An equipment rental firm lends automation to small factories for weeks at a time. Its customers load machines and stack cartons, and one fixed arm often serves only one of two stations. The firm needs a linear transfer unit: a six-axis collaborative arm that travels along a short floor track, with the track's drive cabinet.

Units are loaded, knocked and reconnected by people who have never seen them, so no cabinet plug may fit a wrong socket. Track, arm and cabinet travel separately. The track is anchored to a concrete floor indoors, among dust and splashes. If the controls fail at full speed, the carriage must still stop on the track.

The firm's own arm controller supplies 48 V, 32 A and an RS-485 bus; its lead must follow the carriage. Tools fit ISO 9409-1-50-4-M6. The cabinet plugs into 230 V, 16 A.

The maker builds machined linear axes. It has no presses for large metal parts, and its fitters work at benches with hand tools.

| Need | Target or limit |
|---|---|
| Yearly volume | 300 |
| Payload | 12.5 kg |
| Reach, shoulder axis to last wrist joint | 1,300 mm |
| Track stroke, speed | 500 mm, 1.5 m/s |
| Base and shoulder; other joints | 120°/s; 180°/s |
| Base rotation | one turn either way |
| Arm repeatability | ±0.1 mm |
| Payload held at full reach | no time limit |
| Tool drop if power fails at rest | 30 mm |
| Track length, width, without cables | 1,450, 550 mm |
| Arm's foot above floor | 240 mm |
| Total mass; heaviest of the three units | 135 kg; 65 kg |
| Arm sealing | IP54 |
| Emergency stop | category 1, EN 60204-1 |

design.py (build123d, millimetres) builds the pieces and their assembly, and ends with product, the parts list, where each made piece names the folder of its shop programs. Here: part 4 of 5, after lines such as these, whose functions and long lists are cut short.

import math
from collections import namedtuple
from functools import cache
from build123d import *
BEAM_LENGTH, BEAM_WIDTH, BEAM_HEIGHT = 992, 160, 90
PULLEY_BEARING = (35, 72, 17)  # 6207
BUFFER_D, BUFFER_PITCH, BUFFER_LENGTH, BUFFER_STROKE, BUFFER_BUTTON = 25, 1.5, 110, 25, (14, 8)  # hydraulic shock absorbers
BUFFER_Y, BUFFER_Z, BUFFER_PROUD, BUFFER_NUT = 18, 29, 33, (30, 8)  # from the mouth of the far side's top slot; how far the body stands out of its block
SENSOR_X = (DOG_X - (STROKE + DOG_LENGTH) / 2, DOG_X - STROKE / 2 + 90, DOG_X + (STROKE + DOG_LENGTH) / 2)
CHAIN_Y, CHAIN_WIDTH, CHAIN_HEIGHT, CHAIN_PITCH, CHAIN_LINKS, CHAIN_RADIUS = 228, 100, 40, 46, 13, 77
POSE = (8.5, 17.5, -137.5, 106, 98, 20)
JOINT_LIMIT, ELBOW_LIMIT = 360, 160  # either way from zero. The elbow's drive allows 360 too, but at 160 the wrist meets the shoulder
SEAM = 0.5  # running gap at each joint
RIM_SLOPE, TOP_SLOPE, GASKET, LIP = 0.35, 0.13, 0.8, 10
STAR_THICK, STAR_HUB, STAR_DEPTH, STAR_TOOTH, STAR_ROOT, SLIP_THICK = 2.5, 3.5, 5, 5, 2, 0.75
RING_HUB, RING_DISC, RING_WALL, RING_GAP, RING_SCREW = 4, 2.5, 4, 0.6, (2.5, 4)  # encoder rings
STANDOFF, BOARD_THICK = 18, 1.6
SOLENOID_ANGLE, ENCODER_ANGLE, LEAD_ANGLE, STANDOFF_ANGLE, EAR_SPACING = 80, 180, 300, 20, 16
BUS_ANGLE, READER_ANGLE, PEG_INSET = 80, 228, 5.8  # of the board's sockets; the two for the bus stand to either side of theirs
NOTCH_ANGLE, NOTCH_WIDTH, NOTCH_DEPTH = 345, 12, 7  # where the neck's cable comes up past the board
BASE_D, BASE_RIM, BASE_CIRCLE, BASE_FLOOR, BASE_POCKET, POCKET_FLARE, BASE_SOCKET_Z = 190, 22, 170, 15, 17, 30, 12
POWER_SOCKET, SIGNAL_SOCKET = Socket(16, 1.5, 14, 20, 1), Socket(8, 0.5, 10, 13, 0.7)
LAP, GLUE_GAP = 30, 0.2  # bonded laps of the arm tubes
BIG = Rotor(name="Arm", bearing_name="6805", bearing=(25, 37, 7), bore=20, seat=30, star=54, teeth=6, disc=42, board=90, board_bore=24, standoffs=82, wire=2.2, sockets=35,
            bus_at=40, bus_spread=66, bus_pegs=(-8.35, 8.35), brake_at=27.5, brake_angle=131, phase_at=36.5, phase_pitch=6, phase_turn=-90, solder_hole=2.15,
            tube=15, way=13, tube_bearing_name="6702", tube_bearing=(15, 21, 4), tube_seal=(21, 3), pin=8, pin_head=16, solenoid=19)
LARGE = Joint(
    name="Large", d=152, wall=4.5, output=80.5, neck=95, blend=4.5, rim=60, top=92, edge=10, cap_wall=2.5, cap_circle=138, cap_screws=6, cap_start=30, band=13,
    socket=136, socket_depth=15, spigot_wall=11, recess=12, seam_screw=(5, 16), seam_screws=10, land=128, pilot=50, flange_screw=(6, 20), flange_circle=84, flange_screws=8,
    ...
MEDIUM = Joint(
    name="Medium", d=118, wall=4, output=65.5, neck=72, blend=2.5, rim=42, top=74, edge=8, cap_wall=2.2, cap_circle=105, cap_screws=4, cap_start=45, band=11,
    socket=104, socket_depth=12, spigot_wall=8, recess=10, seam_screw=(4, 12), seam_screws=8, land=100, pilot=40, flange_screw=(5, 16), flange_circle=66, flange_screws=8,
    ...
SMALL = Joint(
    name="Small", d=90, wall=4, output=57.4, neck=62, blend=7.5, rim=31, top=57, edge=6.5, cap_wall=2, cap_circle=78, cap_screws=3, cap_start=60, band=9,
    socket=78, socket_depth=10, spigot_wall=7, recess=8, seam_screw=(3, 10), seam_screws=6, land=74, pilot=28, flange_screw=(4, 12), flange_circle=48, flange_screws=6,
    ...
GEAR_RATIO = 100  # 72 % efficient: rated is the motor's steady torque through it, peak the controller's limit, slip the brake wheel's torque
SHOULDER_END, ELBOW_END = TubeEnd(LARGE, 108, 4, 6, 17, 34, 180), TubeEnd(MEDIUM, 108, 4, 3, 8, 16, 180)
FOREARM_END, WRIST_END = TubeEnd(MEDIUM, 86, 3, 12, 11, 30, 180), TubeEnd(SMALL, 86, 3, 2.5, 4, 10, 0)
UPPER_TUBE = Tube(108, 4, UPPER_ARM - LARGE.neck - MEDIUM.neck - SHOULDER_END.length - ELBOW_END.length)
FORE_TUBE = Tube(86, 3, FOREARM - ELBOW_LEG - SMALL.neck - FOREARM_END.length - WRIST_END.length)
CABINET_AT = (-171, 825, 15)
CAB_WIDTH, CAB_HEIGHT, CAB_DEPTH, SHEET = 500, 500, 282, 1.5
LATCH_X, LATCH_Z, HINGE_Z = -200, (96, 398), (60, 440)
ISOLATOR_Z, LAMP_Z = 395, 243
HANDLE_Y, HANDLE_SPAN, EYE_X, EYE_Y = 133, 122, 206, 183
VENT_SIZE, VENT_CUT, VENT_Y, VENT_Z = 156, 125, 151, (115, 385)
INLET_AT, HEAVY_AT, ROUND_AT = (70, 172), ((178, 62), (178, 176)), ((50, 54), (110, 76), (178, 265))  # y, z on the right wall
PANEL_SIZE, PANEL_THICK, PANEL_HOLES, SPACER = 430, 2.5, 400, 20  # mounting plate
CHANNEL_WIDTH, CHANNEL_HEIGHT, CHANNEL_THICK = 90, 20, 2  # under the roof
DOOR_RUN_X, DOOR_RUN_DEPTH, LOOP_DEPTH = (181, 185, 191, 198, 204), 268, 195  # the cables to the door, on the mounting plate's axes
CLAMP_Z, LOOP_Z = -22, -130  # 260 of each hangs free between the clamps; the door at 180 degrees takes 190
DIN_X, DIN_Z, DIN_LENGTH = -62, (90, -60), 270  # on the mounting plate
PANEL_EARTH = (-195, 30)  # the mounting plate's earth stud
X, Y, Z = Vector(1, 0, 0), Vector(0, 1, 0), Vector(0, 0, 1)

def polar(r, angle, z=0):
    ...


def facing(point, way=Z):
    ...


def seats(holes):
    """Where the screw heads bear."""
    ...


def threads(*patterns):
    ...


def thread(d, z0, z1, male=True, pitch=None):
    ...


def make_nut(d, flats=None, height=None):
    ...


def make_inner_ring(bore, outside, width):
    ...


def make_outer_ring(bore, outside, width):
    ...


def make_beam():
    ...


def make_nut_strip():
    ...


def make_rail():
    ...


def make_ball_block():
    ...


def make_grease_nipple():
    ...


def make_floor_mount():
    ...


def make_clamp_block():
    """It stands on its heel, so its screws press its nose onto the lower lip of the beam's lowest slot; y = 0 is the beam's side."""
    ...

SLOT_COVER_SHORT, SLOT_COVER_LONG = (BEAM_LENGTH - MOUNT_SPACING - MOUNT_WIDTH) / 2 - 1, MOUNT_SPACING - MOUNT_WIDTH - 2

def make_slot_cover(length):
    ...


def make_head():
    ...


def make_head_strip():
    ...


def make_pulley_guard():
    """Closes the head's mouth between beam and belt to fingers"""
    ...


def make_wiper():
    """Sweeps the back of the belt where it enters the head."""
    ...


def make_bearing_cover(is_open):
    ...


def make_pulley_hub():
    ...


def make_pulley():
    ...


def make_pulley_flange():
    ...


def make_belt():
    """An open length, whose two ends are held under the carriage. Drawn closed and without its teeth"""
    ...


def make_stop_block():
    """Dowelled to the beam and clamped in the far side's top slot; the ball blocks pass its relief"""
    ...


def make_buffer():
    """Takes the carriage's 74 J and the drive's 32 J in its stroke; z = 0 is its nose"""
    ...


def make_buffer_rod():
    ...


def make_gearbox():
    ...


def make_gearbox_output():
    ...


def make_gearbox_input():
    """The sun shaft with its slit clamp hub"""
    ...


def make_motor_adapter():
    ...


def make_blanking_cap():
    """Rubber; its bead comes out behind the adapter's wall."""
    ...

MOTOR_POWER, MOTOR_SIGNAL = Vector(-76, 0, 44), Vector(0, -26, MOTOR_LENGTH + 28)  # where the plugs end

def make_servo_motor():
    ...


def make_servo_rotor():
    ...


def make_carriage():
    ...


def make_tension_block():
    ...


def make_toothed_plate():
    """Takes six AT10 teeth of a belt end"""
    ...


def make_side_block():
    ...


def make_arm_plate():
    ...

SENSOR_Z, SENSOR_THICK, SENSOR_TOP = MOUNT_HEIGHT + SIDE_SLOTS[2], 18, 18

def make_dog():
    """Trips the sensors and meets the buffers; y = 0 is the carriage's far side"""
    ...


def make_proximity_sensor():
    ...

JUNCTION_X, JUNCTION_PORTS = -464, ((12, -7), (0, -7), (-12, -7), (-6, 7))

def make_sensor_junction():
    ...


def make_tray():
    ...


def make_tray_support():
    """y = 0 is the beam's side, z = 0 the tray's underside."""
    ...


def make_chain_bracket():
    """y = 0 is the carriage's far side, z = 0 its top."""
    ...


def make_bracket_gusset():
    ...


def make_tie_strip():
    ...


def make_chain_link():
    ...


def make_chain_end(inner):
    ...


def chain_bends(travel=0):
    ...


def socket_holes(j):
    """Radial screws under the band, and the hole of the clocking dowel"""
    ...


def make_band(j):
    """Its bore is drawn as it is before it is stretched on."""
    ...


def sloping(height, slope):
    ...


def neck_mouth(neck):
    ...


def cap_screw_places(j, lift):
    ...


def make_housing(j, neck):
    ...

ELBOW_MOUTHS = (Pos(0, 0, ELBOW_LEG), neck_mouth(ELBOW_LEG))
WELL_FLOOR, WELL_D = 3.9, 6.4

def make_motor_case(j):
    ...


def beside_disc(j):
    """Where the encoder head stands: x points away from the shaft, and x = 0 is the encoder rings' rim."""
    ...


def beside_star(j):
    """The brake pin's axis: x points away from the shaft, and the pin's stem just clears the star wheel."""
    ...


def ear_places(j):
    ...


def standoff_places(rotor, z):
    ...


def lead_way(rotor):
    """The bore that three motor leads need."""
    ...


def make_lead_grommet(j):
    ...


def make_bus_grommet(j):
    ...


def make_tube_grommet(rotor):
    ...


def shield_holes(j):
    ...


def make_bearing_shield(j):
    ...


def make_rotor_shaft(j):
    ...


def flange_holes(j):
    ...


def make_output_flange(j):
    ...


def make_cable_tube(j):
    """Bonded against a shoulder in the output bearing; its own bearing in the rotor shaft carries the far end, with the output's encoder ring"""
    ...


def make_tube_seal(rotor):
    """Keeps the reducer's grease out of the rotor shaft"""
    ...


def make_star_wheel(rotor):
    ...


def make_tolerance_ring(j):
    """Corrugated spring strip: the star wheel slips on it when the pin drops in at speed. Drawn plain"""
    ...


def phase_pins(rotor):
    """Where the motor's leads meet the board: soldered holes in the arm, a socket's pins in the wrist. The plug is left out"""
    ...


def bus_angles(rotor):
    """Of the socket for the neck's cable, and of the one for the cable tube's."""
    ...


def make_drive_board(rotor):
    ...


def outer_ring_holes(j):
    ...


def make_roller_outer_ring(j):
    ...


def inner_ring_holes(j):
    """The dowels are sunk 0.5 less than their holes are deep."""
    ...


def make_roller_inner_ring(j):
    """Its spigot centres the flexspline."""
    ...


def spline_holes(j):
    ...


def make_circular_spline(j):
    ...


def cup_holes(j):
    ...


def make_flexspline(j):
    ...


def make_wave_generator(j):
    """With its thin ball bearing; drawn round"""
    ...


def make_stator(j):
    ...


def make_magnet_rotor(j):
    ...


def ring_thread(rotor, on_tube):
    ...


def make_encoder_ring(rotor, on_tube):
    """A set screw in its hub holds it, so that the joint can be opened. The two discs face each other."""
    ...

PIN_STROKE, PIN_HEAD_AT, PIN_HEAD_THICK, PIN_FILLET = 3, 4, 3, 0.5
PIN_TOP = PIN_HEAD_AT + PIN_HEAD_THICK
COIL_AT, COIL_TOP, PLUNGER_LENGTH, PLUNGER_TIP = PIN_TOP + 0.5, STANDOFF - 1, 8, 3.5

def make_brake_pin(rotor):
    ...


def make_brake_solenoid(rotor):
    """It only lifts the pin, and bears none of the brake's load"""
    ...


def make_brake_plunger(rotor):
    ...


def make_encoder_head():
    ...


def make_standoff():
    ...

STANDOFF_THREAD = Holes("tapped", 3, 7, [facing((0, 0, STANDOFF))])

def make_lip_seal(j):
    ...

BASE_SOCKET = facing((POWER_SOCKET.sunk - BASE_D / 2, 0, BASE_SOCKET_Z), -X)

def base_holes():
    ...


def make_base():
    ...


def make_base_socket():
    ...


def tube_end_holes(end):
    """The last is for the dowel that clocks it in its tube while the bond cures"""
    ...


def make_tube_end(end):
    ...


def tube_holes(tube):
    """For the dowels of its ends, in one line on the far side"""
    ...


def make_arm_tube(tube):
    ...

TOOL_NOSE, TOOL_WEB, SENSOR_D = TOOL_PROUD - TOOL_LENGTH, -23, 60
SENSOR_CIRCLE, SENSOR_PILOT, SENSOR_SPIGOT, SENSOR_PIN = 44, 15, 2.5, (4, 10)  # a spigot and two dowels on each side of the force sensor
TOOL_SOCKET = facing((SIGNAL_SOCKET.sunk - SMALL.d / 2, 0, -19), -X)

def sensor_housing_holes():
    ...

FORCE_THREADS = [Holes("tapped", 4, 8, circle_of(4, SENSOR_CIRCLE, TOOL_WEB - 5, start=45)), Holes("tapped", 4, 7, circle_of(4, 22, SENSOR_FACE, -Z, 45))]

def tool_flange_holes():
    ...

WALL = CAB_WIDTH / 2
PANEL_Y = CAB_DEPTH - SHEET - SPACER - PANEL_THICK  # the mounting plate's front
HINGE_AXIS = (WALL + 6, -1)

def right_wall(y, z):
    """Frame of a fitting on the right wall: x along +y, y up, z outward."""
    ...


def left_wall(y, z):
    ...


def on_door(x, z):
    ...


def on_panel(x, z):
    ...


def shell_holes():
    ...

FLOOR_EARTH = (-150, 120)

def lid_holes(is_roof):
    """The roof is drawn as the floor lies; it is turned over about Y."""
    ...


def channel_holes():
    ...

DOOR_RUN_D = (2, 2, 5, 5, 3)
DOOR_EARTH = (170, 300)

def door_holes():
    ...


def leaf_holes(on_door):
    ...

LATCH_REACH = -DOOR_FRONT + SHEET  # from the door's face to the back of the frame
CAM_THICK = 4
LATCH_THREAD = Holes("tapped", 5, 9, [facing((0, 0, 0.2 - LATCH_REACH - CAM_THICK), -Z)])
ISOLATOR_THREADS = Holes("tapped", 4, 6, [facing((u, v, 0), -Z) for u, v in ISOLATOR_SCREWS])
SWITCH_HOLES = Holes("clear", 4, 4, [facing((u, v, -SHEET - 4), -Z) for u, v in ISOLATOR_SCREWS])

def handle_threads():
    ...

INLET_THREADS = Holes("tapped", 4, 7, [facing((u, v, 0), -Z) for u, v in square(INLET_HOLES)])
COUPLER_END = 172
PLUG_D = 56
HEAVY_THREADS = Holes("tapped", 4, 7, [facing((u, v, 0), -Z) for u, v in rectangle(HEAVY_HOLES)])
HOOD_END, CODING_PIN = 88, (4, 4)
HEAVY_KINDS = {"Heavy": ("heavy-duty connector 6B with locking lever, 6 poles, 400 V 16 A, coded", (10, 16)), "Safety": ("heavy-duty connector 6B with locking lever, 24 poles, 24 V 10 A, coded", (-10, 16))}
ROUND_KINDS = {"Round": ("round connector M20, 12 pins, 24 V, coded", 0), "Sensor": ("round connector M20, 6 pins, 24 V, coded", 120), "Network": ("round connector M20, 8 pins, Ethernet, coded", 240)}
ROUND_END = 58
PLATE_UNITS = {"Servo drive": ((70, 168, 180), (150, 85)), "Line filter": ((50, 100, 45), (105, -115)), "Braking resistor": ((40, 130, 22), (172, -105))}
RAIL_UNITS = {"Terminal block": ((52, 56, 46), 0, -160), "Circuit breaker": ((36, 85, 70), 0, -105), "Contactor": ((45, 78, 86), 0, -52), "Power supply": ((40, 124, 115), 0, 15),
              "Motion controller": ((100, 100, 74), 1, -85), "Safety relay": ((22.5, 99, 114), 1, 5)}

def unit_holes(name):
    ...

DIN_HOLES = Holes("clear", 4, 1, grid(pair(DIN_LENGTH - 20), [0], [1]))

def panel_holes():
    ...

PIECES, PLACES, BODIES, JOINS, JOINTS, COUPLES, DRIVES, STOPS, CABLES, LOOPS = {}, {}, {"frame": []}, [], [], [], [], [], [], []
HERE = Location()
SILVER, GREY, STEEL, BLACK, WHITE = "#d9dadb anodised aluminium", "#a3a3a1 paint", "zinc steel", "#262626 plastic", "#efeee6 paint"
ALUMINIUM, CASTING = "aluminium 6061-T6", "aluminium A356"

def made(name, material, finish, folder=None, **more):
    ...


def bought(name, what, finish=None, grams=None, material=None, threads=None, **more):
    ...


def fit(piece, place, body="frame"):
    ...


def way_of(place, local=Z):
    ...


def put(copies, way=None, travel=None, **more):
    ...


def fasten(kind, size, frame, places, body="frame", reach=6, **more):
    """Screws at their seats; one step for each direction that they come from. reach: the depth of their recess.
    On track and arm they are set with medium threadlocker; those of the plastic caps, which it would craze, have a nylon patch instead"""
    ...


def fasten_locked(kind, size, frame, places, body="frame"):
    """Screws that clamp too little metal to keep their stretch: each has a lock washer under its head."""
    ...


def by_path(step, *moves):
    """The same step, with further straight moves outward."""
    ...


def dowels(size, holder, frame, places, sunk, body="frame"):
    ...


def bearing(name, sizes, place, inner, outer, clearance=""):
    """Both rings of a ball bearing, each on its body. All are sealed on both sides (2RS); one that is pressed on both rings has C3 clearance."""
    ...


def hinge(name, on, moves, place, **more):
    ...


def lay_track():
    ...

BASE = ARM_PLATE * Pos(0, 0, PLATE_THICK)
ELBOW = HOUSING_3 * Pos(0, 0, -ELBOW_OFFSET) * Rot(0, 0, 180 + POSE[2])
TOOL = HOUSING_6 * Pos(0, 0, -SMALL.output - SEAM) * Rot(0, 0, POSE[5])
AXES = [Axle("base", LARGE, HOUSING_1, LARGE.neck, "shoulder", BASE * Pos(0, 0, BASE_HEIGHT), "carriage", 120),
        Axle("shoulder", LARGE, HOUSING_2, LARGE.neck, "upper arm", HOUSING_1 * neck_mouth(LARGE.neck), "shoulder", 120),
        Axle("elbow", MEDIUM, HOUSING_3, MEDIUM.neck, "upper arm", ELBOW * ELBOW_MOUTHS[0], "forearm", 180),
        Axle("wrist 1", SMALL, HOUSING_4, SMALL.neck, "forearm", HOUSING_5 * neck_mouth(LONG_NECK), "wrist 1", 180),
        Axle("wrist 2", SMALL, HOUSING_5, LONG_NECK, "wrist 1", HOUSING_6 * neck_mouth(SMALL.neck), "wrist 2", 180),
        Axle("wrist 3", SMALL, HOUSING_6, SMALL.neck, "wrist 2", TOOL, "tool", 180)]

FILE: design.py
def lay_joint(axis):
    """Builds one joint aside: the module, then its housing, seal and output flange."""
    j, body, out, spin = axis.size, axis.body, axis.output, axis.name + " rotor"
    rotor, size, g = j.rotor, j.name, j.grams
    fixed, turning, up = axis.frame * Pos(0, 0, -j.output), axis.socket * Pos(0, 0, SEAM), way_of(axis.frame)
    station = lambda z, frame=fixed: frame * Pos(0, 0, z)
    motor = f"frameless brushless motor {j.stator_d} x {j.stack}, 48 V, {j.torque} Nm"
    reducer, roller = f"strain wave reducer size {j.gear_size}, {GEAR_RATIO}:1, high-torque cup type", f"crossed roller bearing {j.bearing_d} x {j.bearing_w} with mounting holes"

    shaft, magnets = fit(made(f"{size} rotor shaft", "alloy steel 42CrMo4", "steel"), fixed, spin), fit(bought(f"{size} rotor", motor, "#55585c steel", g["magnet"]), fixed, spin)
    case, stator = fit(made(f"{size} motor case", ALUMINIUM, "aluminium"), fixed, body), fit(bought(f"{size} stator", motor, "copper", g["stator"]), fixed, body)
    front, rear = (bearing(rotor.bearing_name, rotor.bearing, station(z), spin, body) for z in (j.bulkhead - rotor.bearing[2], j.shield_at))
    shield = fit(made(f"{size} bearing shield", ALUMINIUM, "aluminium"), fixed, body)
    star = fit(made(f"{rotor.name} star wheel", "steel C45", "blackened steel"), station(j.star_at) * Rot(0, 0, SOLENOID_ANGLE), spin)
    slip = fit(bought(f"{size} tolerance ring", f"tolerance ring {rotor.bearing[0] - 1} x 6, slips at {j.slip} Nm", "steel", 1, "spring steel", flexible=True), station(j.star_at - STAR_HUB), spin)
    code, rings = f"magnetic encoder ring {rotor.disc} with hub", []
    for name, kind, place, on in (("motor", "incremental", station(j.shaft_end) * Rot(180, 0, 0), spin), ("output", "absolute", station(j.shaft_end + RING_GAP, turning), out)):
        hole = ring_thread(rotor, on == out)
        seat = place * hole.places[0] * Pos(0, 0, -0.01)
        rings.append([put(fit(bought(f"{rotor.name} {name} encoder ring", f"{code}, {kind}", "#30302e steel", 0.6 * rotor.disc, threads=threads(hole)), place, on), up, 20),
                      put(fit(bought("Set screw M2.5x4", "ISO4026 M2.5x4"), seat, on), way_of(seat), 8)])
    wave, spline = fit(bought(f"{size} wave generator", reducer, "steel", g["wave"]), fixed, spin), fit(bought(f"{size} circular spline", reducer, "steel", g["ring"]), fixed, body)
    cup = fit(bought(f"{size} flexspline", reducer, "steel", g["cup"]), turning, out)
    inner = fit(bought(f"{size} roller inner ring", roller, "steel", g["inner"], threads=threads(*inner_ring_holes(j))), turning, out)
    outer = fit(bought(f"{size} roller outer ring", roller, "steel", g["outer"]), fixed, body)
    tube = fit(made(f"{size} cable tube", "stainless steel 304", "steel"), turning, out)
    steady = bearing(rotor.tube_bearing_name, rotor.tube_bearing, station(j.shaft_end - rotor.tube_bearing[2]), out, spin, "/C3")
    lip = fit(bought(f"{rotor.name} tube seal", "rotary lip seal {} x {} x {}".format(rotor.tube, *rotor.tube_seal), "black rubber", material="rubber NBR"), station(j.shaft_nose), spin)
    brake, catch, sized = f"flat pull solenoid {rotor.solenoid}, stroke {PIN_STROKE}, 48 V 2 W, with return spring", fixed * beside_star(j), "Brake" if rotor is BIG else "Wrist brake"
    solenoid = fit(bought(f"{sized} solenoid", brake, STEEL, 22 if rotor is BIG else 12), catch, body)
    plunger = fit(bought(f"{sized} plunger", brake, "steel", rotor.pin / 2.5, threads=[thread(3, PIN_TOP, PIN_TOP - PLUNGER_TIP)]), catch, axis.name + " brake")
    pin = fit(made(f"{sized} pin", "alloy steel 42CrMo4", "steel"), catch, axis.name + " brake")
    reader = fit(bought("Encoder head", "two-track magnetic encoder head 3.3 V", BLACK, 4, "PBT"), fixed * beside_disc(j), body)
    standoff = bought("Standoff", f"hexagon standoff M3 x {STANDOFF}, male and female", "brass", 2.5, threads=[thread(3, 0, -5), *threads(STANDOFF_THREAD)])
    posts = [fit(standoff, fixed * p, body) for p in standoff_places(rotor, j.shield_top)]
    board = fit(made(f"{rotor.name} drive board", "FR4", "green"), station(j.shield_top + STANDOFF), body)
    housing = fit(made(f"{size} housing" if axis.neck == j.neck else "Long wrist housing", CASTING, GREY), axis.frame, body)
    seal = fit(bought(f"{size} lip seal", f"rotary lip seal {j.land} x {j.bearing_d}", "black rubber", material="rubber NBR"), fixed, body)
    flange = fit(made(f"{size} output flange", ALUMINIUM, "#6f706c anodised aluminium"), turning, out)
    grommet = lambda kind, bore: bought(f"{size} {kind} grommet", f"sleeve grommet, bore {bore:g}", "black rubber", 1, "rubber NBR")
    leads, bus = fit(grommet("lead", lead_way(rotor)), fixed * Pos(polar(j.lead, LEAD_ANGLE, j.shield_at)), body), fit(grommet("bus", rotor.way), station(j.web, turning), out)
    mouth = fit(bought(f"{rotor.name} tube grommet", f"sleeve grommet, bore {rotor.way - 1.6:g}", "black rubber", 1, "rubber NBR"), station(j.tube_end, turning) * Rot(180, 0, 0), out)
    JOINS.extend([[magnets, shaft, "glue"], [stator, case, "glue"], [tube, inner, "glue"], [steady[0], tube, "press"], [mouth, tube, "press"], [seal, housing, "press"],
                  *[[part, shaft, "press"] for part in (front[0], rear[0], slip, wave, lip, steady[1])], [star, slip, "press"], [leads, shield, "press"], [bus, flange, "press"]])
    JOINS.extend([[front[1], case, "glue"], [rear[1], shield, "glue"]])  # medium-strength anaerobic retaining compound

    parent_holds_housing, drawn = AXES.index(axis) > 1, POSE[AXES.index(axis)]
    limit = ELBOW_LIMIT if axis.name == "elbow" else JOINT_LIMIT
    hinge(axis.name, *((body, out) if parent_holds_housing else (out, body)), axis.socket, range=[-limit - drawn, limit - drawn])
    hinge(spin, body, spin, fixed)
    # the coil holds the pin back, and its spring drives it in
    JOINTS.append({"name": axis.name + " brake", "type": "slide", "on": body, "moves": axis.name + " brake", "at": tuple(catch.position), "axis": tuple(-up),
                   "range": [0, PIN_STROKE], "holds_by": [solenoid, plunger]})
    COUPLES.append({"follows": spin, "drive": axis.name, "ratio": -GEAR_RATIO if parent_holds_housing else GEAR_RATIO, "between": [wave, cup], "unit": True})
    DRIVES.append({"joint": axis.name, "by": [stator, magnets], "rated": j.rated, "peak": j.peak, "speed": axis.speed, "brake": True})

    long = j.tube_end + 30
    flange_pins, cup_pins = inner_ring_holes(j)[2:]
    shaft_steps = [put(shaft), put(magnets, up, 65), put(front, -up, 30), put(rear, up, 25), put(lip, -up, 10), put(steady, up, 20)]
    output_steps = [put([inner, outer]), dowels(j.cup_pin, inner, turning, cup_pins.places, cup_pins.depth - 0.5, out), dowels(j.flange_pin, inner, turning, flange_pins.places, flange_pins.depth - 0.5, out),
                    put(cup, up, 20), *fasten_locked("Cap", j.cup_screw, turning, cup_holes(j).places, out), put(tube, up, 60)]
    module_steps = [put(case), put(stator, up, 50), {"group": spin, "steps": shaft_steps}, put("@" + spin, up, 90),
                    {"group": axis.name + " shield", "steps": [put(shield), put(leads, -up, 15)]}, put(f"@{axis.name} shield", up, 30),
                    *fasten("Cap", j.shield_screw, fixed, shield_holes(j)[0].places, body), put(slip, up, 20), put(star, up, 20), *rings[0], put(wave, -up, 45), put(spline, -up, 45),
                    *fasten("Cap", j.gear_screw, fixed, spline_holes(j).places, body), {"group": axis.name + " output", "steps": output_steps}, put(f"@{axis.name} output", -up, long),
                    *rings[1], put(mouth, up, 10), {"group": axis.name + " catch", "steps": [put([solenoid, plunger]), put(pin, -up, 15)]}, put(f"@{axis.name} catch", up, 30),
                    put(reader, up, 20), *fasten("Cap", (2.5, 8), fixed, ear_places(j), body),
                    put(posts, up, 15), put(board, up, 20), *fasten("Cap", (3, 6), fixed, standoff_places(rotor, j.shield_top + STANDOFF + BOARD_THICK), body)]
    flange_steps = [put(flange), put(bus, -up, 25), dowels((3, 8), flange, turning, flange_holes(j)[2].places, 4.5, out)]
    steps = [put(housing), {"group": axis.name + " module", "steps": module_steps}, put(f"@{axis.name} module", -up, long),
             *fasten("Cap", j.bearing_screw, fixed, seats(outer_ring_holes(j)), body), put(seal, -up, 12),
             {"group": axis.name + " flange", "steps": flange_steps}, put(f"@{axis.name} flange", -up, 20), *fasten("Cap", j.flange_screw, turning, flange_holes(j)[0].places, out)]
    return {"group": axis.name, "steps": steps}


def close_seam(j, mouth, body, band=None):
    name = made(band or f"{j.name} band", "rubber EPDM", "#9c9c9a rubber" if band else "black rubber", folder=f"{j.name.lower()}_band")
    return [*fasten("Countersunk", j.seam_screw, mouth, seats(socket_holes(j)[0]), body), put(fit(name, mouth, body), in_place="opened")]  # stretched over


def close_cap(axis):
    j, up, is_last = axis.size, way_of(axis.frame), axis is AXES[-1]
    gasket = fit(made(f"{j.name} cap gasket", "rubber EPDM", "black rubber"), axis.frame * Location(sloping(j.rim, RIM_SLOPE)), axis.body)
    cap = made("Silver cap" if is_last else f"{j.name} cap", "PC-ABS", "#cfcfcc plastic" if is_last else "#9cc4f0 plastic", folder=f"{j.name.lower()}_cap")
    return [put(gasket, up, 45), put(fit(cap, axis.frame, axis.body), up, 50), *fasten("Cap", (3, 10), axis.frame, cap_screw_places(j, GASKET + WELL_FLOOR), axis.body, 60)]


def lay_tube(name, tube, ends, body):
    """A tube with its two bonded ends; ends: (piece, sizes, the mouth that it sits in)."""
    frame = ends[0][2] * Pos(0, 0, ends[0][1].length)
    copy = fit(made(name, ALUMINIUM, SILVER), frame, body)
    steps = [put(copy)]
    for (piece, end, mouth), cross in zip(ends, tube_holes(tube).places):
        flare = fit(made(piece, ALUMINIUM, SILVER), mouth, body)
        JOINS.append([flare, copy, "glue"])
        steps += [put(flare, -way_of(mouth), LAP + 10), dowels((3, 8), copy, frame, [cross], 8.1, body), dowels((3, 8), flare, mouth, tube_end_holes(end)[1].places, 4.5, body)]
    return [{"group": name, "steps": steps}, put("@" + name, way_of(ends[0][2]), 30), *close_seam(ends[0][1].joint, ends[0][2], body)]


def lay_arm():
    holes, mouth = base_holes(), lambda axis: axis.frame * neck_mouth(axis.neck)
    socket = bought("Base socket", "hybrid panel socket, thread M16 x 1.5, 48 V 32 A (two contacts of 16 A a pole) and bus", BLACK, 18, "brass", [thread(POWER_SOCKET.d, 0, -POWER_SOCKET.length, pitch=POWER_SOCKET.pitch)])
    steps = [put(fit(made("Base", ALUMINIUM, SILVER), BASE, "carriage"), Z, 20),
             *fasten("Cap", (8, 30), BASE, holes["bolts"].places, "carriage"), put(fit(socket, BASE * BASE_SOCKET, "carriage"), -X, 20)]
    base, shoulder, elbow, wrist_1, wrist_2, wrist_3 = AXES
    for axis in (base, shoulder):
        steps += [lay_joint(axis), put("@" + axis.name, way_of(axis.socket), 30), *close_seam(axis.size, axis.socket, axis.output)]
    steps += lay_tube("Upper arm tube", UPPER_TUBE, [("Shoulder tube end", SHOULDER_END, mouth(shoulder)), ("Elbow tube end", ELBOW_END, mouth(elbow))], "upper arm")
    by_neck = lambda axis, band=None: [lay_joint(axis), put("@" + axis.name, -way_of(mouth(axis)), 25), *close_seam(axis.size, mouth(axis), axis.body, band)]
    steps += [*by_neck(elbow), put(fit(made("Elbow", CASTING, GREY), ELBOW, "forearm"), -way_of(elbow.socket), 25), *close_seam(MEDIUM, elbow.socket, "forearm")]
    steps += lay_tube("Forearm tube", FORE_TUBE, [("Forearm tube end", FOREARM_END, ELBOW * ELBOW_MOUTHS[1]), ("Wrist tube end", WRIST_END, mouth(wrist_1))], "forearm")
    steps += by_neck(wrist_1) + by_neck(wrist_2) + by_neck(wrist_3, "Grey band")

    down = -way_of(TOOL)
    sensor = bought("Force sensor", "six-axis force and torque sensor 100 N 10 Nm, 48 V, with tool I/O", "steel", 130, threads=threads(*FORCE_THREADS))
    socket = bought("Tool socket", "panel socket M8, 8 pins, thread M8 x 0.5", "steel", 8, threads=[thread(SIGNAL_SOCKET.d, 0, -SIGNAL_SOCKET.length, pitch=SIGNAL_SOCKET.pitch)])
    housing, flange = fit(made("Sensor housing", ALUMINIUM, SILVER), TOOL, "tool"), fit(made("Tool flange", ALUMINIUM, "#b5b5b2 anodised aluminium"), TOOL, "tool")
    pinned = lambda copy, pins: [put(copy), dowels(SENSOR_PIN, copy, TOOL, pins.places, pins.depth - 0.5, "tool")]
    tool = [*pinned(housing, sensor_housing_holes()[1]), put(fit(sensor, TOOL, "tool"), down, 40), *fasten("Cap", (4, 12), TOOL, sensor_housing_holes()[0].places, "tool"),
            {"group": "tool flange", "steps": pinned(flange, tool_flange_holes()[3])}, put("@tool flange", down, 25), *fasten("Cap", (4, 12), TOOL, tool_flange_holes()[0].places, "tool"),
            put(fit(socket, TOOL * TOOL_SOCKET, "tool"), way_of(TOOL * TOOL_SOCKET), 15)]
    steps += [{"group": "tool", "steps": tool}, put("@tool", down, 20), *close_seam(SMALL, TOOL, "tool")]
    return steps + [step for axis in AXES for step in close_cap(axis)]


CABINET = Pos(*CABINET_AT)
MAINS_PLUG = facing((-880, 1156, PLUG_D / 2), -X)


def inside(*steps):
    """These steps, a copy at a time, from the middle of the cabinet and in through its opening."""
    singles = []
    for step in steps:
        for copy in step["put"]:
            name, number = copy.rsplit("-", 1)
            to_middle = (CABINET * Pos(0, 0, CAB_HEIGHT / 2)).position - PLACES[name][int(number) - 1].position - Vector(step["from"]) * step["travel"]
            singles.append(by_path({**step, "put": [copy]}, (to_middle.X, 0, to_middle.Z), -Y * (CAB_DEPTH + 60)))
    return singles


def earth_stud(place, sheet, body="frame"):
    stud = fit(bought("Earth stud", "earth weld stud M6 x 14", "copper", 3, "steel", [thread(6, 1, 14)]), place, body)
    JOINS.append([stud, sheet, "weld"])  # capacitor discharge
    return put(stud, way_of(place), 10), put(fit(bought("Nut M6", "ISO4032 M6"), place * Pos(0, 0, 1), body), way_of(place), 20)


def lay_cabinet():
    steel, holes = "steel DC01", shell_holes()
    roof_frame = CABINET * Pos(0, 0, CAB_HEIGHT) * Rot(0, 180, 0)
    shell, floor, roof = (fit(made(name, steel, WHITE), frame) for name, frame in (("Cabinet shell", CABINET), ("Cabinet floor", CABINET), ("Cabinet roof", roof_frame)))
    channel = fit(made("Roof channel", steel, WHITE), roof_frame)
    JOINS.extend([[floor, shell, "weld"], [roof, shell, "weld"], [channel, roof, "weld"]])  # TIG along the outside edges; the channel is stitched
    nut = lambda d: bought(f"Nut M{d}", f"ISO4032 M{d}")
    panel_nut = lambda d, pitch: bought(f"Panel nut M{d}", f"panel nut M{d} x {pitch}", STEEL, 6, threads=[thread(d, 0, 4, False, pitch)])
    behind = Pos(0, 0, -SHEET) * Rot(180, 0, 0)
    feet, eyes = [CABINET * p for p in lid_holes(False)["feet"].places], [roof_frame * p for p in channel_holes()["eyes"].places]
    foot = bought("Foot", "rubber foot 46 x 15, M8 stud", "black rubber", 45, "rubber", [thread(8, 0, 14)])
    eyebolt = bought("Eyebolt", "eyebolt DIN 580 M12", STEEL, 180, threads=[thread(12, 0, -20.5)])
    handle = bought("Handle", "bow handle 122, M6 inserts", BLACK, 70, "PA6-GF30", threads(handle_threads()))
    clinch = [fit(bought("Clinch nut M4", "CLINCH M4"), CABINET * p) for p in holes["hinges"].places]
    JOINS.extend([copy, shell, "press"] for copy in clinch)
    steps = [put(shell), *[by_path(put(copy, -X, 8), Y * 30, -X * 60, -Y * 200) for copy in clinch], put(floor, -Z, 40),
             {"group": "roof", "steps": [put(roof), put(channel, -Z, 30)]}, put("@roof", Z, 40), *inside(*earth_stud(CABINET * Pos(*FLOOR_EARTH, SHEET), floor)),
             put([fit(foot, p * Pos(0, 0, -SHEET)) for p in feet], -Z, 20), *inside(put([fit(nut(8), p) for p in feet], Z, 20)),
             put([fit(eyebolt, Pos(p.position + Z * (SHEET + CHANNEL_THICK))) for p in eyes], Z, 30),
             *inside(put([fit(bought("Washer M12", "ISO7089 M12"), p) for p in eyes], -Z, 25), put([fit(nut(12), p * Pos(0, 0, 2.5)) for p in eyes], -Z, 25)),
             put(fit(handle, CABINET * Pos(0, HANDLE_Y, CAB_HEIGHT)), Z, 10), *inside(*fasten("Button", (6, 12), roof_frame, channel_holes()["handle"].places))]

    fittings = []
    for name, what, grams, wall, z in (("Filter fan", "filter fan 24 V 3 W, 120 mm, with guard", 450, left_wall, VENT_Z[0]), ("Outlet filter", "outlet filter 120 mm", 120, right_wall, VENT_Z[1])):
        frame = CABINET * wall(VENT_Y, z)
        vent = fit(bought(name, what, "#e6e5de plastic", grams, "ABS"), frame)
        JOINS.append([vent, shell, "snap"])
        fittings.append(put(vent, way_of(frame), 70))
    inlet, mains = CABINET * right_wall(*INLET_AT), "industrial inlet and coupler IEC 60309, 230 V 16 A"
    steps += [put([fit(bought("Mains inlet", mains, "#2f62b5 plastic", 110, "PA6", threads(INLET_THREADS)), inlet), fit(bought("Mains coupler", mains, "#e8e8e6 plastic", 170, "PA6"), inlet)], X, 35),
              *inside(*fasten("Button", (4, 8), CABINET, holes["inlet"].places))]
    for (kind, (heavy, _)), at in zip(HEAVY_KINDS.items(), HEAVY_AT):
        place = CABINET * right_wall(*at)
        steps.append(put([fit(bought(f"{kind} socket", heavy, "#8b8d8f paint", 110, threads=threads(HEAVY_THREADS)), place), fit(bought(f"{kind} plug", heavy, "#d4d4d2 paint", 150), place)], X, 25))
    steps += inside(*fasten("Button", (4, 8), CABINET, holes["heavy"].places, reach=20))
    for (kind, (light, _)), at in zip(ROUND_KINDS.items(), ROUND_AT):
        place = CABINET * right_wall(*at)
        socket = bought(f"{kind} socket", light, "nickel", 30, threads=[thread(20, 0, -18, pitch=1.5), thread(18, 6, 16, pitch=1)])
        plug = bought(f"{kind} plug", light, BLACK, 35, threads=[thread(18, 6, 16, False, 1)])
        steps += [put([fit(socket, place), fit(plug, place)], X, 25), *inside(put(fit(panel_nut(20, 1.5), place * behind), -X, 45))]

    plate = CABINET * on_panel(0, 0)
    spacer = bought("Spacer", "hexagon spacer M6 x 20, tapped through", STEEL, 9, threads=[thread(6, 0, SPACER, False)])
    sheet, clinch = fit(made("Mounting plate", "galvanised steel DX51D", STEEL), plate), [fit("Clinch nut M4", plate * p * Pos(0, 0, -PANEL_THICK) * Rot(180, 0, 0)) for p in panel_holes()["units"].places]
    JOINS.extend([copy, sheet, "press"] for copy in clinch)
    panel = [put(sheet), put(clinch, Y, 8), *earth_stud(plate * Pos(*PANEL_EARTH), sheet)]
    ratings = {"Servo drive": ("servo drive 230 V 750 W with quick-stop input, two-channel safe torque off and dynamic brake", 1600, "#2b2d30 plastic"), "Line filter": ("mains filter 230 V 10 A", 550, "tin"),
               "Braking resistor": ("braking resistor 50 ohm 100 W with thermal cut-out", 400, "aluminium"), "Terminal block": ("terminal block, 10 ways with earth, 400 V 24 A", 150, "#8f9194 plastic"),
               "Circuit breaker": ("circuit breaker 2-pole 230 V C10", 240, "#e4e4e0 plastic"), "Contactor": ("contactor 230 V 12 A, coil 24 V", 480, "#55585c plastic"),
               "Power supply": ("power supply 230 V to 24 V 120 W", 620, "aluminium"), "Motion controller": ("motion controller 24 V 10 W with Ethernet and inputs", 450, "#3a3d42 plastic"),
               "Safety relay": ("safety relay 24 V, two channels, with instant and 0.5 s delayed contacts", 200, "#e8c51c plastic")}
    unit = lambda name: bought(name, ratings[name][0], ratings[name][2], ratings[name][1])
    for name, (_, place) in PLATE_UNITS.items():
        panel += [put(fit(unit(name), plate * Pos(*place)), -Y, 20), *fasten("Cap", (4, 8), plate * Pos(*place), unit_holes(name).places)]
    for k, z in enumerate(DIN_Z):
        rail = fit(bought("Top hat rail", "top-hat rail EN 60715, 35 x 7.5", STEEL, 90), plate * Pos(DIN_X, z))
        units = [fit(unit(name), plate * Pos(x, z)) for name, (_, row, x) in RAIL_UNITS.items() if row == k]
        JOINS.extend([copy, rail, "snap"] for copy in units)
        panel += [put(rail, -Y, 15), *fasten_locked("Button", (4, 6), plate * Pos(DIN_X, z), DIN_HOLES.places), put(units, -Y, 20)]
    steps += [put([fit(spacer, CABINET * p * behind) for p in holes["spacers"].places], -Y, CAB_DEPTH + 30), *fasten("Button", (6, 10), CABINET, holes["spacers"].places),
              {"group": "panel", "steps": panel}, put("@panel", -Y, CAB_DEPTH + 30), *fasten("Button", (6, 10), plate, panel_holes()["corners"].places, reach=CAB_DEPTH), *fittings]

    door, holes = fit(made("Door", steel, WHITE), CABINET, "door"), door_holes()
    gasket = fit(bought("Door gasket", "foam gasket frame 13 x 7.5, self-adhesive", "#444444 foam", 45, "foam"), CABINET * on_door(0, CAB_HEIGHT / 2), "door")
    clamps = [fit(bought(f"{name} cable clamp", "self-adhesive cable clamp, five ways", BLACK, 8, "PA6"), plate, body) for name, body in (("Door", "door"), ("Wall", "frame"))]
    JOINS.extend([[gasket, door, "glue"], [clamps[0], door, "glue"], [clamps[1], shell, "glue"]])
    steps.append(by_path(put(clamps[1], -X, 60), -Y * CAB_DEPTH))
    switch, lamp, isolator = CABINET * on_door(0, ISOLATOR_Z), CABINET * on_door(0, LAMP_Z), "rotary isolator 230 V 25 A, 2 poles, lockable"
    fittings = [put(door), *earth_stud(CABINET * on_door(*DOOR_EARTH) * behind, door, "door"), put(gasket, Y, 25), put(clamps[0], Y, 25),
                put(fit(bought("Isolator handle", "handle for " + isolator, "#1c1c1c plastic", 80, "PA6", threads(ISOLATOR_THREADS)), switch, "door"), -Y, 10),
                put(fit(bought("Isolator switch", "switch of " + isolator, "#77797c plastic", 140, "PA6"), switch, "door"), Y, 20), *fasten("Cap", (4, 10), switch, SWITCH_HOLES.places, "door"),
                put(fit(bought("Lamp", "pilot lamp 22 mm, white LED 24 V 0.5 W", "white plastic", 25, "PC", [thread(22, 0, -14, pitch=1.5)]), lamp, "door"), -Y, 55),
                put(fit(panel_nut(22, 1.5), lamp * behind, "door"), Y, 55)]
    for k, z in enumerate(LATCH_Z, 1):
        frame, name, latch = CABINET * on_door(LATCH_X, z), f"latch {k}", "quarter-turn latch 22 mm"
        parts = [fit(bought("Latch body", latch, "#f1f0ea plastic", 8, "PA6", [thread(22, 0, 3 - LATCH_REACH, pitch=1.5)]), frame, "door"),
                 fit(bought("Latch spindle", latch, "#f1f0ea paint", 70, "zinc", threads(LATCH_THREAD)), frame, name)]
        fittings += [put(parts, -Y, 35), put(fit(panel_nut(22, 1.5), frame * behind, "door"), Y, 35), put(fit(bought("Latch cam", "cam for quarter-turn latch, 38 mm", STEEL, 18), frame, name), Y, 10),
                     *fasten("Button", (5, 8), frame, [facing((0, 0, -LATCH_REACH - CAM_THICK), -Z)], name)]
        hinge(name, "door", name, frame, range=[0, 90], holds_by=parts)
    leaves = []
    for z in HINGE_Z:
        leaves += [fit(bought(name, "cabinet hinge 180 degrees", "#4a4a4a paint", 30, "zinc", threads(leaf_holes(on))), CABINET * Pos(*HINGE_AXIS, z), body)
                   for name, on, body in (("Hinge body leaf", False, "frame"), ("Hinge door leaf", True, "door"))]
    hinge("door", "frame", "door", CABINET * Pos(*HINGE_AXIS, 0), range=[0, 180], after={"latch 1": 90, "latch 2": 90}, holds_by="hand")
    STOPS.append({"joint": "door", "at": 180, "between": leaves[:2]})
    fittings += [put(leaves, X, 15), *fasten_locked("Button", (4, 6), CABINET, holes["hinges"].places, "door")]
    steps += [{"group": "door", "steps": fittings}, by_path(put("@door", X, 15), -Y * 110), *fasten("Countersunk", (4, 10), CABINET * Pos(*HINGE_AXIS, 0), [Pos(0, 0, z) * p for z in HINGE_Z for p in seats(leaf_holes(False))])]
    plug = fit(bought("Mains plug", "mains plug IEC 60309, 230 V 16 A", "#2f62b5 plastic", 130, "PA6"), MAINS_PLUG)
    return [{"group": "cabinet", "steps": steps}, put("@cabinet", Z, 50), put(plug, Z, 60)]


ORDER = lay_track() + lay_arm() + lay_cabinet()


# ---------------------------------------------------------------- cables
EARTH = "green and yellow rubber"


def route(d, finish, *corners):
    """A cable in straight runs between corners (body, point), with bends of a little over three diameters."""
    ways = [(b - a).normalized() for (_, a), (_, b) in zip(corners, corners[1:])]
    marks = [(*corners[0], ways[0])]
    for (body, point), come, go in zip(corners[1:], ways, ways[1:]):
        leg = 3.12 * d * math.tan(math.radians(come.get_angle(go)) / 2)
        marks += [(body, point - come * leg, come), (body, point + go * leg, go)]
    marks.append((*corners[-1], ways[-1]))
    apart = [a for a, b in zip(marks, marks[1:]) if (b[1] - a[1]).length > 0.5] + marks[-1:]
    CABLES.append({"d": d, "finish": finish, "through": [[body, tuple(point), tuple(way)] for body, point, way in apart]})


def drape(d, finish, start, points, end):
    """A cable that lies loose from one plug to another; start and end: a place whose z axis is the cable's way out of the plug."""
    points = [start.position, *map(Vector, points), end.position]
    ways = [way_of(start), *[((b - a).normalized() + (c - b).normalized()).normalized() for a, b, c in zip(points, points[1:], points[2:])], -way_of(end)]
    CABLES.append({"d": d, "finish": finish, "through": [["frame", tuple(point), tuple(way)] for point, way in zip(points, ways)]})


def spots(body, frame, *points):
    return [(body, (frame * Pos(Vector(point))).position) for point in points]


def over_board(axis, d, start, angle, straight=0.6):
    """Up from start, and over to a socket on top of the board; drawn without its plug"""
    j = axis.size
    top = j.shield_top + STANDOFF + BOARD_THICK
    crown = top + straight + 3.12 * d
    return spots(axis.body, axis.frame * Pos(0, 0, -j.output), start + Z * crown, *[polar(j.rotor.bus_at, angle, z) for z in (crown, top)])


def through_tube(axis, d):
    """From the output flange up the cable tube."""
    j = axis.size
    return spots(axis.output, axis.frame, Z * (j.bearing_at + 3 - j.output)) + over_board(axis, d, Vector(), bus_angles(j.rotor)[1])


def through_neck(axis, d):
    """From the neck's middle, past the motor case and up through the board's notch."""
    j = axis.size
    level, clear, notch = j.shield_top - j.output, j.case_d / 2 + d + 3, polar((j.rotor.board - NOTCH_DEPTH) / 2, NOTCH_ANGLE)
    past_case = spots(axis.body, axis.frame, (clear, 0, 0), polar(clear + 1, NOTCH_ANGLE, level - 1), notch + Z * (level + 12))
    return past_case + over_board(axis, d, notch, bus_angles(j.rotor)[0], 5 if j is LARGE else 0.6)  # the large case is wider than its board, and the cable needs longer to stand upright


def wire_arm():
    """The bus is a bundle of loose FEP cores without a jacket, threaded before their plugs go on; a joint's whole turn stretches them by 0.3 % at most.
    A pole has 3 mm2 as far as the shoulder, 2 mm2 to the elbow and 1 mm2 beyond."""
    base, shoulder, elbow, wrist_1, wrist_2, wrist_3 = AXES
    bus, (trunk, branch, twig), inlet = "#303030 rubber", (6, 5, 3.5), BASE_SOCKET * Pos(0, 0, -POWER_SOCKET.length)
    route(trunk, bus, *spots("carriage", BASE, inlet.position, Z * BASE_SOCKET_Z), *through_tube(base, trunk))
    route(trunk, bus, *through_neck(base, trunk)[::-1], *through_tube(shoulder, trunk))
    route(branch, bus, *through_neck(shoulder, branch)[::-1], *through_neck(elbow, branch))
    route(twig, bus, *through_tube(elbow, twig)[::-1], *spots("forearm", ELBOW, (0, 0, 0)), *through_neck(wrist_1, twig))
    route(twig, bus, *through_tube(wrist_1, twig)[::-1], *through_neck(wrist_2, twig))
    route(twig, bus, *through_tube(wrist_2, twig)[::-1], *through_neck(wrist_3, twig))
    route(twig, bus, *through_tube(wrist_3, twig)[::-1], *spots("tool", TOOL, Z * (TOOL_WEB - 2)))
    route(2, bus, *spots("tool", TOOL, (TOOL_SOCKET * Pos(0, 0, -SIGNAL_SOCKET.length)).position, (-20, 0, -19), (-13, 0, -13), (-4.5, 0, -13), (-4.5, 0, TOOL_WEB - 2)))
    for axis in AXES:
        j, rotor, frame = axis.size, axis.size.rotor, axis.frame * Pos(0, 0, -axis.size.output)
        board, reader, out = j.shield_top + STANDOFF, frame * beside_disc(j), rotor.sockets - rotor.disc / 2
        for phase, (finish, pin) in enumerate(zip(("#b03a2e rubber", "#e0c020 rubber", bus), phase_pins(rotor))):
            in_hole = polar(j.lead, LEAD_ANGLE) + polar(0.6 * rotor.wire, LEAD_ANGLE + rotor.phase_turn + 120 * (2 - phase))
            route(rotor.wire, finish, *spots(axis.body, frame, in_hole + Z * (j.stator_end + j.winding), in_hole + Z * (j.shield_top + 3), pin + Z * (board - 3), pin + Z * board))
        for side, finish in ((1, "#b03a2e rubber"), (-1, bus)):
            pin = polar(rotor.brake_at, rotor.brake_angle) + polar(side, rotor.brake_angle - 90)
            route(1, finish, *spots(axis.body, frame * beside_star(j), (side, rotor.pin_head / 2 + 2, 5)), *spots(axis.body, frame, pin + Z * (j.shield_top + 5), pin + Z * board))
        route(1.5, bus, *spots(axis.body, reader, (out, 5, 10), (out, 11, 10)), *spots(axis.body, frame, *[polar(rotor.sockets, READER_ANGLE, z) for z in (j.shield_top + 4, board)]))


def wire_track():
    white, wall = "#f4f4f0 rubber", lambda place, out: CABINET * right_wall(*place) * Pos(0, 0, out)
    motor, junction = PLACES["Servo motor"][0], PLACES["Sensor junction"][0]
    ports = [junction * facing((x, SENSOR_THICK + 14, z), Y) for x, z in JUNCTION_PORTS]
    drape(18, "black rubber", wall(INLET_AT, COUPLER_END), [(318, 915, 176), (352, 980, 136), (320, 1085, 70), (190, 1138, 20), (0, 1140, 9), (-389, 1140, 9), (-760, 1152, 9)], MAINS_PLUG * Rot(180, 0, 0))
    drape(8, white, wall(ROUND_AT[0], ROUND_END), [(178, 845, 52), (194, 800, 26), (172, 752, 6), (102, 720, 4), (-27, 699, 4), (-186, 682, 4), (-365, 664, 6), (-457, 592, 25), (-541, 473, 50), (-579, 390, 66)],
          motor * facing(MOTOR_SIGNAL))
    for d, finish in ((8, white), (2.5, EARTH)):  # the motor's power cable, and its earth core
        drape(d, finish, wall(HEAVY_AT[0], HOOD_END), [(255, 985, 50), (300, 885, 20), (304, 796, 5), (271, 706, 4), (215, 643, 4), (100, 610, 4), (-75, 588, 4), (-220, 570, 4), (-370, 440, 15), (-440, 300, 70)],
              motor * facing(MOTOR_POWER, -X))
    drape(8, white, wall(ROUND_AT[1], ROUND_END), [(205, 935, 88), (285, 930, 66), (365, 905, 30), (425, 830, 5), (425, 740, 4), (365, 635, 4), (150, 530, 4), (-180, 488, 4), (-310, 420, 4), (-390, 250, 25), (-452, 170, 82)], ports[3])
    for k, x in enumerate(SENSOR_X):
        sensor, y, z = Vector(x, BEAM_WIDTH / 2 + SENSOR_THICK + 6, SENSOR_Z + 10), 125 + 5 * k, 76 - 4 * k
        port = ports[k].position
        route(3, "#303030 rubber", *spots("frame", HERE, sensor, (x, y, sensor.Z), (x - 15, y, z), (port.X + 30, y, z), (port.X, y, port.Z), port))


def terminal(name, side, level, shift=0, depth=20):
    """Corners on the mounting plate: a terminal at a unit's top (side 1) or bottom, and the level at which its wire turns."""
    if name in PLATE_UNITS:
        (_, high, _), (x, z) = PLATE_UNITS[name]
    else:
        (_, high, _), row, x = RAIL_UNITS[name]
        z = DIN_Z[row]
    return [(x + shift, z + side * high / 2, depth), (x + shift, level, depth)]

def wire_cabinet():
    plate, mains, low, signal = CABINET * on_panel(0, 0), "#555555 rubber", "#27408b rubber", "#7a3f8f rubber"
    join = lambda d, finish, start, *rest: route(d, finish, *spots("frame", plate, *start, *rest[:-1], *rest[-1][::-1]))
    socket = lambda place, inside, x: [(WALL - inside, place[1] - CAB_HEIGHT / 2, PANEL_Y - place[0]), (x, place[1] - CAB_HEIGHT / 2, PANEL_Y - place[0])]

    def to_door(way, finish, start, end):
        """Over the top, through the wall's clamp, in a hanging loop past the hinges and through the door's clamp; end: x, z and depth on the door."""
        x, z = DOOR_RUN_X[way], start[1][1]
        route(DOOR_RUN_D[way], finish, *spots("frame", plate, *start, (start[1][0], z, LOOP_DEPTH), (x, z, LOOP_DEPTH), (x, LOOP_Z, LOOP_DEPTH)),
              *spots("door", plate, (x, LOOP_Z, DOOR_RUN_DEPTH), (x, end[1], DOOR_RUN_DEPTH), end))

    isolator, lamp = ISOLATOR_Z - CAB_HEIGHT / 2, LAMP_Z - CAB_HEIGHT / 2
    join(6, mains, socket(INLET_AT, 24, -178), (-178, INLET_AT[1] - CAB_HEIGHT / 2, 20), terminal("Terminal block", -1, 20, -18)[:1])
    to_door(3, mains, terminal("Terminal block", 1, 212, -18), (26, isolator + 6, 255))
    to_door(2, mains, terminal("Circuit breaker", 1, 204, 0, 35), (26, isolator - 6, 255))
    for k in range(2):
        to_door(1 - k, low, terminal("Terminal block", 1, 196 - 3 * k, 2 + 3 * k), (10, lamp, 237 + 5 * k))
        join(2, low, terminal("Terminal block", -1, -40, -5 + 4 * k), (-165 + 4 * k, -40, 70), (-165 + 4 * k, -80 - 4 * k, 70), [(60 - WALL, -80 - 4 * k, 70)])  # to the fan
    to_door(4, EARTH, terminal("Terminal block", 1, 190, -8), (DOOR_EARTH[0] + 3, DOOR_EARTH[1] - CAB_HEIGHT / 2, 267))
    stud = (FLOOR_EARTH[0], SHEET + 9 - CAB_HEIGHT / 2, PANEL_Y - FLOOR_EARTH[1] - 3)
    join(3, EARTH, terminal("Terminal block", -1, stud[1], FLOOR_EARTH[0] + 160), [stud])
    join(3, EARTH, [(stud[0] + 3, stud[1], stud[2] + 3), (195, stud[1], stud[2] + 3), (195, -205, 80)], [(WALL - 14, -205, 80)])  # on to the motor's connector
    join(3, EARTH, terminal("Terminal block", -1, PANEL_EARTH[1], -11, 9), [(PANEL_EARTH[0] + 3, PANEL_EARTH[1], 9)])
    join(5, mains, terminal("Circuit breaker", -1, 2, -8, 35), terminal("Line filter", 1, -20, -15, 35)[:1] + [(90, 2, 35)])
    join(5, mains, terminal("Line filter", -1, -200, 0, 35), (58, -200, 35), (58, 18, 45), terminal("Contactor", -1, 18, 0, 45))
    join(5, mains, terminal("Contactor", 1, 200, 0, 45), terminal("Servo drive", 1, 200, -15, 45))
    join(4, mains, terminal("Circuit breaker", -1, 10, 8), terminal("Power supply", -1, 10))
    join(4, low, terminal("Power supply", 1, 175), terminal("Terminal block", 1, 175, 18))
    join(3, low, terminal("Terminal block", -1, 25, 20, 12), terminal("Motion controller", 1, 25, -25, 12))
    join(3, low, terminal("Terminal block", -1, 3, 15, 26), terminal("Safety relay", 1, 3, -5, 26))
    join(4, mains, terminal("Servo drive", -1, -20, -10, 14), terminal("Braking resistor", 1, -20, 14, 14)[:1] + [(186, -20, 14)])
    join(6, mains, terminal("Servo drive", -1, HEAVY_AT[0][1] - CAB_HEIGHT / 2, 0, PANEL_Y - HEAVY_AT[0][0]), socket(HEAVY_AT[0], 14, 0)[:1])
    join(4, signal, terminal("Servo drive", -1, -160, 15, 160), socket(ROUND_AT[0], 18, 165))
    join(4, signal, terminal("Motion controller", -1, -140, 35, 40), (65, -140, 60), (65, -30, 110), terminal("Servo drive", -1, -30, -20, 110))
    join(4, signal, terminal("Motion controller", -1, -175, 0, 40), (-85, -175, PANEL_Y - ROUND_AT[1][0]), (120, -175, PANEL_Y - ROUND_AT[1][0]), socket(ROUND_AT[1], 18, 190))
    join(4, signal, terminal("Motion controller", -1, -150, 20, 40), (205, -212, 55), (205, -120, 110), (205, ROUND_AT[2][1] - CAB_HEIGHT / 2, PANEL_Y - ROUND_AT[2][0]), socket(ROUND_AT[2], 18, 0)[:1])
    join(4, low, terminal("Safety relay", -1, -128, 0, 70), (180, -128, 70), socket(HEAVY_AT[1], 14, 180))
    for depth in (73, 65):  # the instant contacts to the drive's quick-stop input, the delayed ones to its torque-off inputs
        join(3, low, terminal("Safety relay", 1, 6, 5, depth), (80, 6, depth), (80, -20, depth), terminal("Servo drive", -1, -20, -25, depth))
    join(3, low, terminal("Safety relay", 1, 14, 0, 52), terminal("Contactor", -1, 14, 15, 52))  # delayed too


# Supplies, drivers and inputs
# 230 V 16 A from the mains plug and inlet: terminal block, door isolator, C10 breaker, then the 24 V supply, and filter, contactor and servo drive (4.6 A, 14 A peak).
#   The servo drive feeds the track motor through the lower heavy connector, reads its encoder through the first round one, and brakes into the resistor.
#   Earth runs from the terminal block to studs on the floor, the door and the mounting plate, and to the track motor's case.
# 24 V 5 A from the power supply: motion controller, safety relay, contactor coil, fan and lamp.
#   The controller reads the home sensor and both limit sensors (junction, second round connector) and talks to the arm's controller (third round one).
#   A limit sensor starts a quick stop, which ends within the overrun; the shock absorbers take the carriage at full speed and thrust if that fails.
#   The arm's emergency stop comes in at the upper heavy connector, and is of category 1 (EN 60204-1). The safety relay's instant contacts start the drive's quick stop:
#   1270 N halt 66 kg (with rotor and gears; 74 J at 1.5 m/s) in 58 mm and 0.08 s. Its delayed contacts open 0.5 s later, and drop the contactor and both torque-off inputs.
# 48 V 32 A and an RS-485 bus from the arm's own controller: base socket, then board to board through the hollow joints. Shoulder and elbow, rated and at full speed, take 19 A and 13 A.
#   The controller fuses the rail, shares it out, and has the chopper for what the joints return. Its stop button halts the joints under power, then cuts the rail, and the brake pins drop.
#   Each board drives its motor (three-phase bridge; 19 A and 20 A peak in the arm, 3.3 A and 4.5 A in the wrist) and its brake solenoid (low-side switch), and reads its encoder head (3.3 V).
#   It measures its current both ways, and the rail's voltage; above 55 V it shorts its windings instead of feeding back, and a suppressor clips what is left.
#   The last one feeds the force sensor, which carries the tool socket's inputs and outputs.
# A cable of several cores is drawn as one
wire_arm()
wire_track()
wire_cabinet()

ABOVE, DOWN = (85, -20, -100, 150, 90), (85, -40, -100, 130, 90)
PICK, PLACE, STRIDE = 0, -440, 20


def reach(pose, tool_turn, seconds):
    return {"move": {axis.name: to - drawn for axis, to, drawn in zip(AXES, (*pose, tool_turn), POSE)}, "seconds": seconds}


def run(start, end, before, after, seconds):
    count, steps = abs(end - start) // STRIDE, []
    clock = lambda k: seconds * math.acos(1 - 2 * k / count) / math.pi
    for k in range(1, count + 1):
        travel = start + (end - start) * k / count
        links = {f"link {n}": now - drawn for n, (now, drawn) in enumerate(zip(chain_bends(travel), chain_bends()), 1) if 1 < n < CHAIN_LINKS}
        arm = {name: value + (after["move"][name] - value) * k / count for name, value in before["move"].items()}
        steps.append({"move": {"track": travel, **arm, **links}, "seconds": clock(k) - clock(k - 1), "steady": True})
    return steps


SHOW = [reach(ABOVE, 20, 1.1), reach(DOWN, 20, 0.5), reach(ABOVE, 20, 0.5), *run(PICK, PLACE, reach(ABOVE, 20, 0), reach(ABOVE, 200, 0), 1.6),
        reach(DOWN, 200, 0.5), reach(ABOVE, 200, 0.5), *run(PLACE, PICK, reach(ABOVE, 200, 0), reach(POSE[:5], POSE[5], 0), 1.8)]

if __name__ == "__main__":
    assembly = Compound(children=[
        *[place * make_beam() for place in PLACES["Beam"]],  # Beam
        *[place * make_floor_mount() for place in PLACES["Floor mount"]],  # Floor mount
        *[place * make_clamp_block() for place in PLACES["Clamp block"]],  # Clamp block
        *[place * make_slot_cover(SLOT_COVER_SHORT) for place in PLACES["Short slot cover"]],  # Short slot cover
        *[place * make_slot_cover(SLOT_COVER_LONG) for place in PLACES["Long slot cover"]],  # Long slot cover
        *[place * make_rail() for place in PLACES["Rail"]],  # Rail
        *[place * make_ball_block() for place in PLACES["Ball block"]],  # Ball block
        *[place * make_grease_nipple() for place in PLACES["Grease nipple"]],  # Grease nipple
        *[place * make_nut_strip() for place in PLACES["Nut strip"]],  # Nut strip
        *[place * make_head() for place in PLACES["Head"]],  # Head
        *[place * make_pulley_hub() for place in PLACES["Pulley hub"]],  # Pulley hub
        *[place * make_pulley() for place in PLACES["Pulley"]],  # Pulley
        *[place * make_pulley_flange() for place in PLACES["Pulley flange"]],  # Pulley flange
        *[place * make_inner_ring(*PULLEY_BEARING) for place in PLACES["Bearing 6207 inner ring"]],  # Bearing 6207 inner ring
        *[place * make_outer_ring(*PULLEY_BEARING) for place in PLACES["Bearing 6207 outer ring"]],  # Bearing 6207 outer ring
        *[place * make_bearing_cover(True) for place in PLACES["Open cover"]],  # Open cover
        *[place * make_bearing_cover(False) for place in PLACES["Bearing cover"]],  # Bearing cover
        *[place * make_head_strip() for place in PLACES["Head strip"]],  # Head strip
        *[place * make_pulley_guard() for place in PLACES["Pulley guard"]],  # Pulley guard
        *[place * make_wiper() for place in PLACES["Wiper"]],  # Wiper
        *[place * make_belt() for place in PLACES["Belt"]],  # Belt
        *[place * make_toothed_plate() for place in PLACES["Toothed plate"]],  # Toothed plate
        *[place * make_tension_block() for place in PLACES["Tension block"]],  # Tension block
        *[place * make_carriage() for place in PLACES["Carriage"]],  # Carriage
        *[place * make_side_block() for place in PLACES["Side block"]],  # Side block
        *[place * make_dog() for place in PLACES["Dog"]],  # Dog
        *[place * make_arm_plate() for place in PLACES["Arm plate"]],  # Arm plate
        *[place * make_buffer() for place in PLACES["Buffer"]],  # Buffer
        *[place * make_buffer_rod() for place in PLACES["Buffer rod"]],  # Buffer rod
        *[place * make_nut(BUFFER_D, *BUFFER_NUT) for place in PLACES["Buffer nut"]],  # Buffer nut
        *[place * make_stop_block() for place in PLACES["Stop block"]],  # Stop block
        *[place * make_chain_bracket() for place in PLACES["Chain bracket"]],  # Chain bracket
        *[place * make_bracket_gusset() for place in PLACES["Bracket gusset"]],  # Bracket gusset
        *[place * make_tie_strip() for place in PLACES["Tie strip"]],  # Tie strip
        *[place * make_proximity_sensor() for place in PLACES["Proximity sensor"]],  # Proximity sensor
        *[place * make_sensor_junction() for place in PLACES["Sensor junction"]],  # Sensor junction
        *[place * make_tray_support() for place in PLACES["Tray support"]],  # Tray support
        *[place * make_tray() for place in PLACES["Tray"]],  # Tray
        *[place * make_chain_end(True) for place in PLACES["Chain fixed end"]],  # Chain fixed end
        *[place * make_chain_link() for place in PLACES["Chain link"]],  # Chain link
        *[place * make_chain_end(False) for place in PLACES["Chain moving end"]],  # Chain moving end
        *[place * make_gearbox() for place in PLACES["Gearbox"]],  # Gearbox
        *[place * make_gearbox_output() for place in PLACES["Gearbox output"]],  # Gearbox output
        *[place * make_gearbox_input() for place in PLACES["Gearbox input"]],  # Gearbox input
        *[place * make_servo_motor() for place in PLACES["Servo motor"]],  # Servo motor
        *[place * make_servo_rotor() for place in PLACES["Servo rotor"]],  # Servo rotor
        *[place * make_motor_adapter() for place in PLACES["Motor adapter"]],  # Motor adapter
        *[place * make_blanking_cap() for place in PLACES["Blanking cap"]],  # Blanking cap
        *[place * make_base() for place in PLACES["Base"]],  # Base
        *[place * make_base_socket() for place in PLACES["Base socket"]],  # Base socket
        *[place * make_rotor_shaft(LARGE) for place in PLACES["Large rotor shaft"]],  # Large rotor shaft
        *[place * make_magnet_rotor(LARGE) for place in PLACES["Large rotor"]],  # Large rotor
        *[place * make_motor_case(LARGE) for place in PLACES["Large motor case"]],  # Large motor case
        *[place * make_stator(LARGE) for place in PLACES["Large stator"]],  # Large stator
        *[place * make_inner_ring(*BIG.bearing) for place in PLACES["Bearing 6805 inner ring"]],  # Bearing 6805 inner ring
        *[place * make_outer_ring(*BIG.bearing) for place in PLACES["Bearing 6805 outer ring"]],  # Bearing 6805 outer ring
        *[place * make_bearing_shield(LARGE) for place in PLACES["Large bearing shield"]],  # Large bearing shield
        *[place * make_star_wheel(BIG) for place in PLACES["Arm star wheel"]],  # Arm star wheel
        *[place * make_tolerance_ring(LARGE) for place in PLACES["Large tolerance ring"]],  # Large tolerance ring
        *[place * make_encoder_ring(BIG, False) for place in PLACES["Arm motor encoder ring"]],  # Arm motor encoder ring
        *[place * make_encoder_ring(BIG, True) for place in PLACES["Arm output encoder ring"]],  # Arm output encoder ring
        *[place * make_wave_generator(LARGE) for place in PLACES["Large wave generator"]],  # Large wave generator
        *[place * make_circular_spline(LARGE) for place in PLACES["Large circular spline"]],  # Large circular spline
        *[place * make_flexspline(LARGE) for place in PLACES["Large flexspline"]],  # Large flexspline
        *[place * make_roller_inner_ring(LARGE) for place in PLACES["Large roller inner ring"]],  # Large roller inner ring
        *[place * make_roller_outer_ring(LARGE) for place in PLACES["Large roller outer ring"]],  # Large roller outer ring
        *[place * make_cable_tube(LARGE) for place in PLACES["Large cable tube"]],  # Large cable tube
        *[place * make_inner_ring(*BIG.tube_bearing) for place in PLACES["Bearing 6702 inner ring"]],  # Bearing 6702 inner ring
        *[place * make_outer_ring(*BIG.tube_bearing) for place in PLACES["Bearing 6702 outer ring"]],  # Bearing 6702 outer ring
        *[place * make_tube_seal(BIG) for place in PLACES["Arm tube seal"]],  # Arm tube seal
        *[place * make_tube_grommet(BIG) for place in PLACES["Arm tube grommet"]],  # Arm tube grommet
        *[place * make_brake_solenoid(BIG) for place in PLACES["Brake solenoid"]],  # Brake solenoid
        *[place * make_brake_plunger(BIG) for place in PLACES["Brake plunger"]],  # Brake plunger
        *[place * make_brake_pin(BIG) for place in PLACES["Brake pin"]],  # Brake pin
        *[place * make_encoder_head() for place in PLACES["Encoder head"]],  # Encoder head
        *[place * make_standoff() for place in PLACES["Standoff"]],  # Standoff
        *[place * make_drive_board(BIG) for place in PLACES["Arm drive board"]],  # Arm drive board
        *[place * make_housing(LARGE, LARGE.neck) for place in PLACES["Large housing"]],  # Large housing
        *[place * make_lip_seal(LARGE) for place in PLACES["Large lip seal"]],  # Large lip seal
        *[place * make_output_flange(LARGE) for place in PLACES["Large output flange"]],  # Large output flange
        *[place * make_lead_grommet(LARGE) for place in PLACES["Large lead grommet"]],  # Large lead grommet
        *[place * make_bus_grommet(LARGE) for place in PLACES["Large bus grommet"]],  # Large bus grommet
        *[place * make_band(LARGE) for place in PLACES["Large band"]],  # Large band
        *[place * make_arm_tube(UPPER_TUBE) for place in PLACES["Upper arm tube"]],  # Upper arm tube
        *[place * make_tube_end(SHOULDER_END) for place in PLACES["Shoulder tube end"]],  # Shoulder tube end
        *[place * make_tube_end(ELBOW_END) for place in PLACES["Elbow tube end"]],  # Elbow tube end
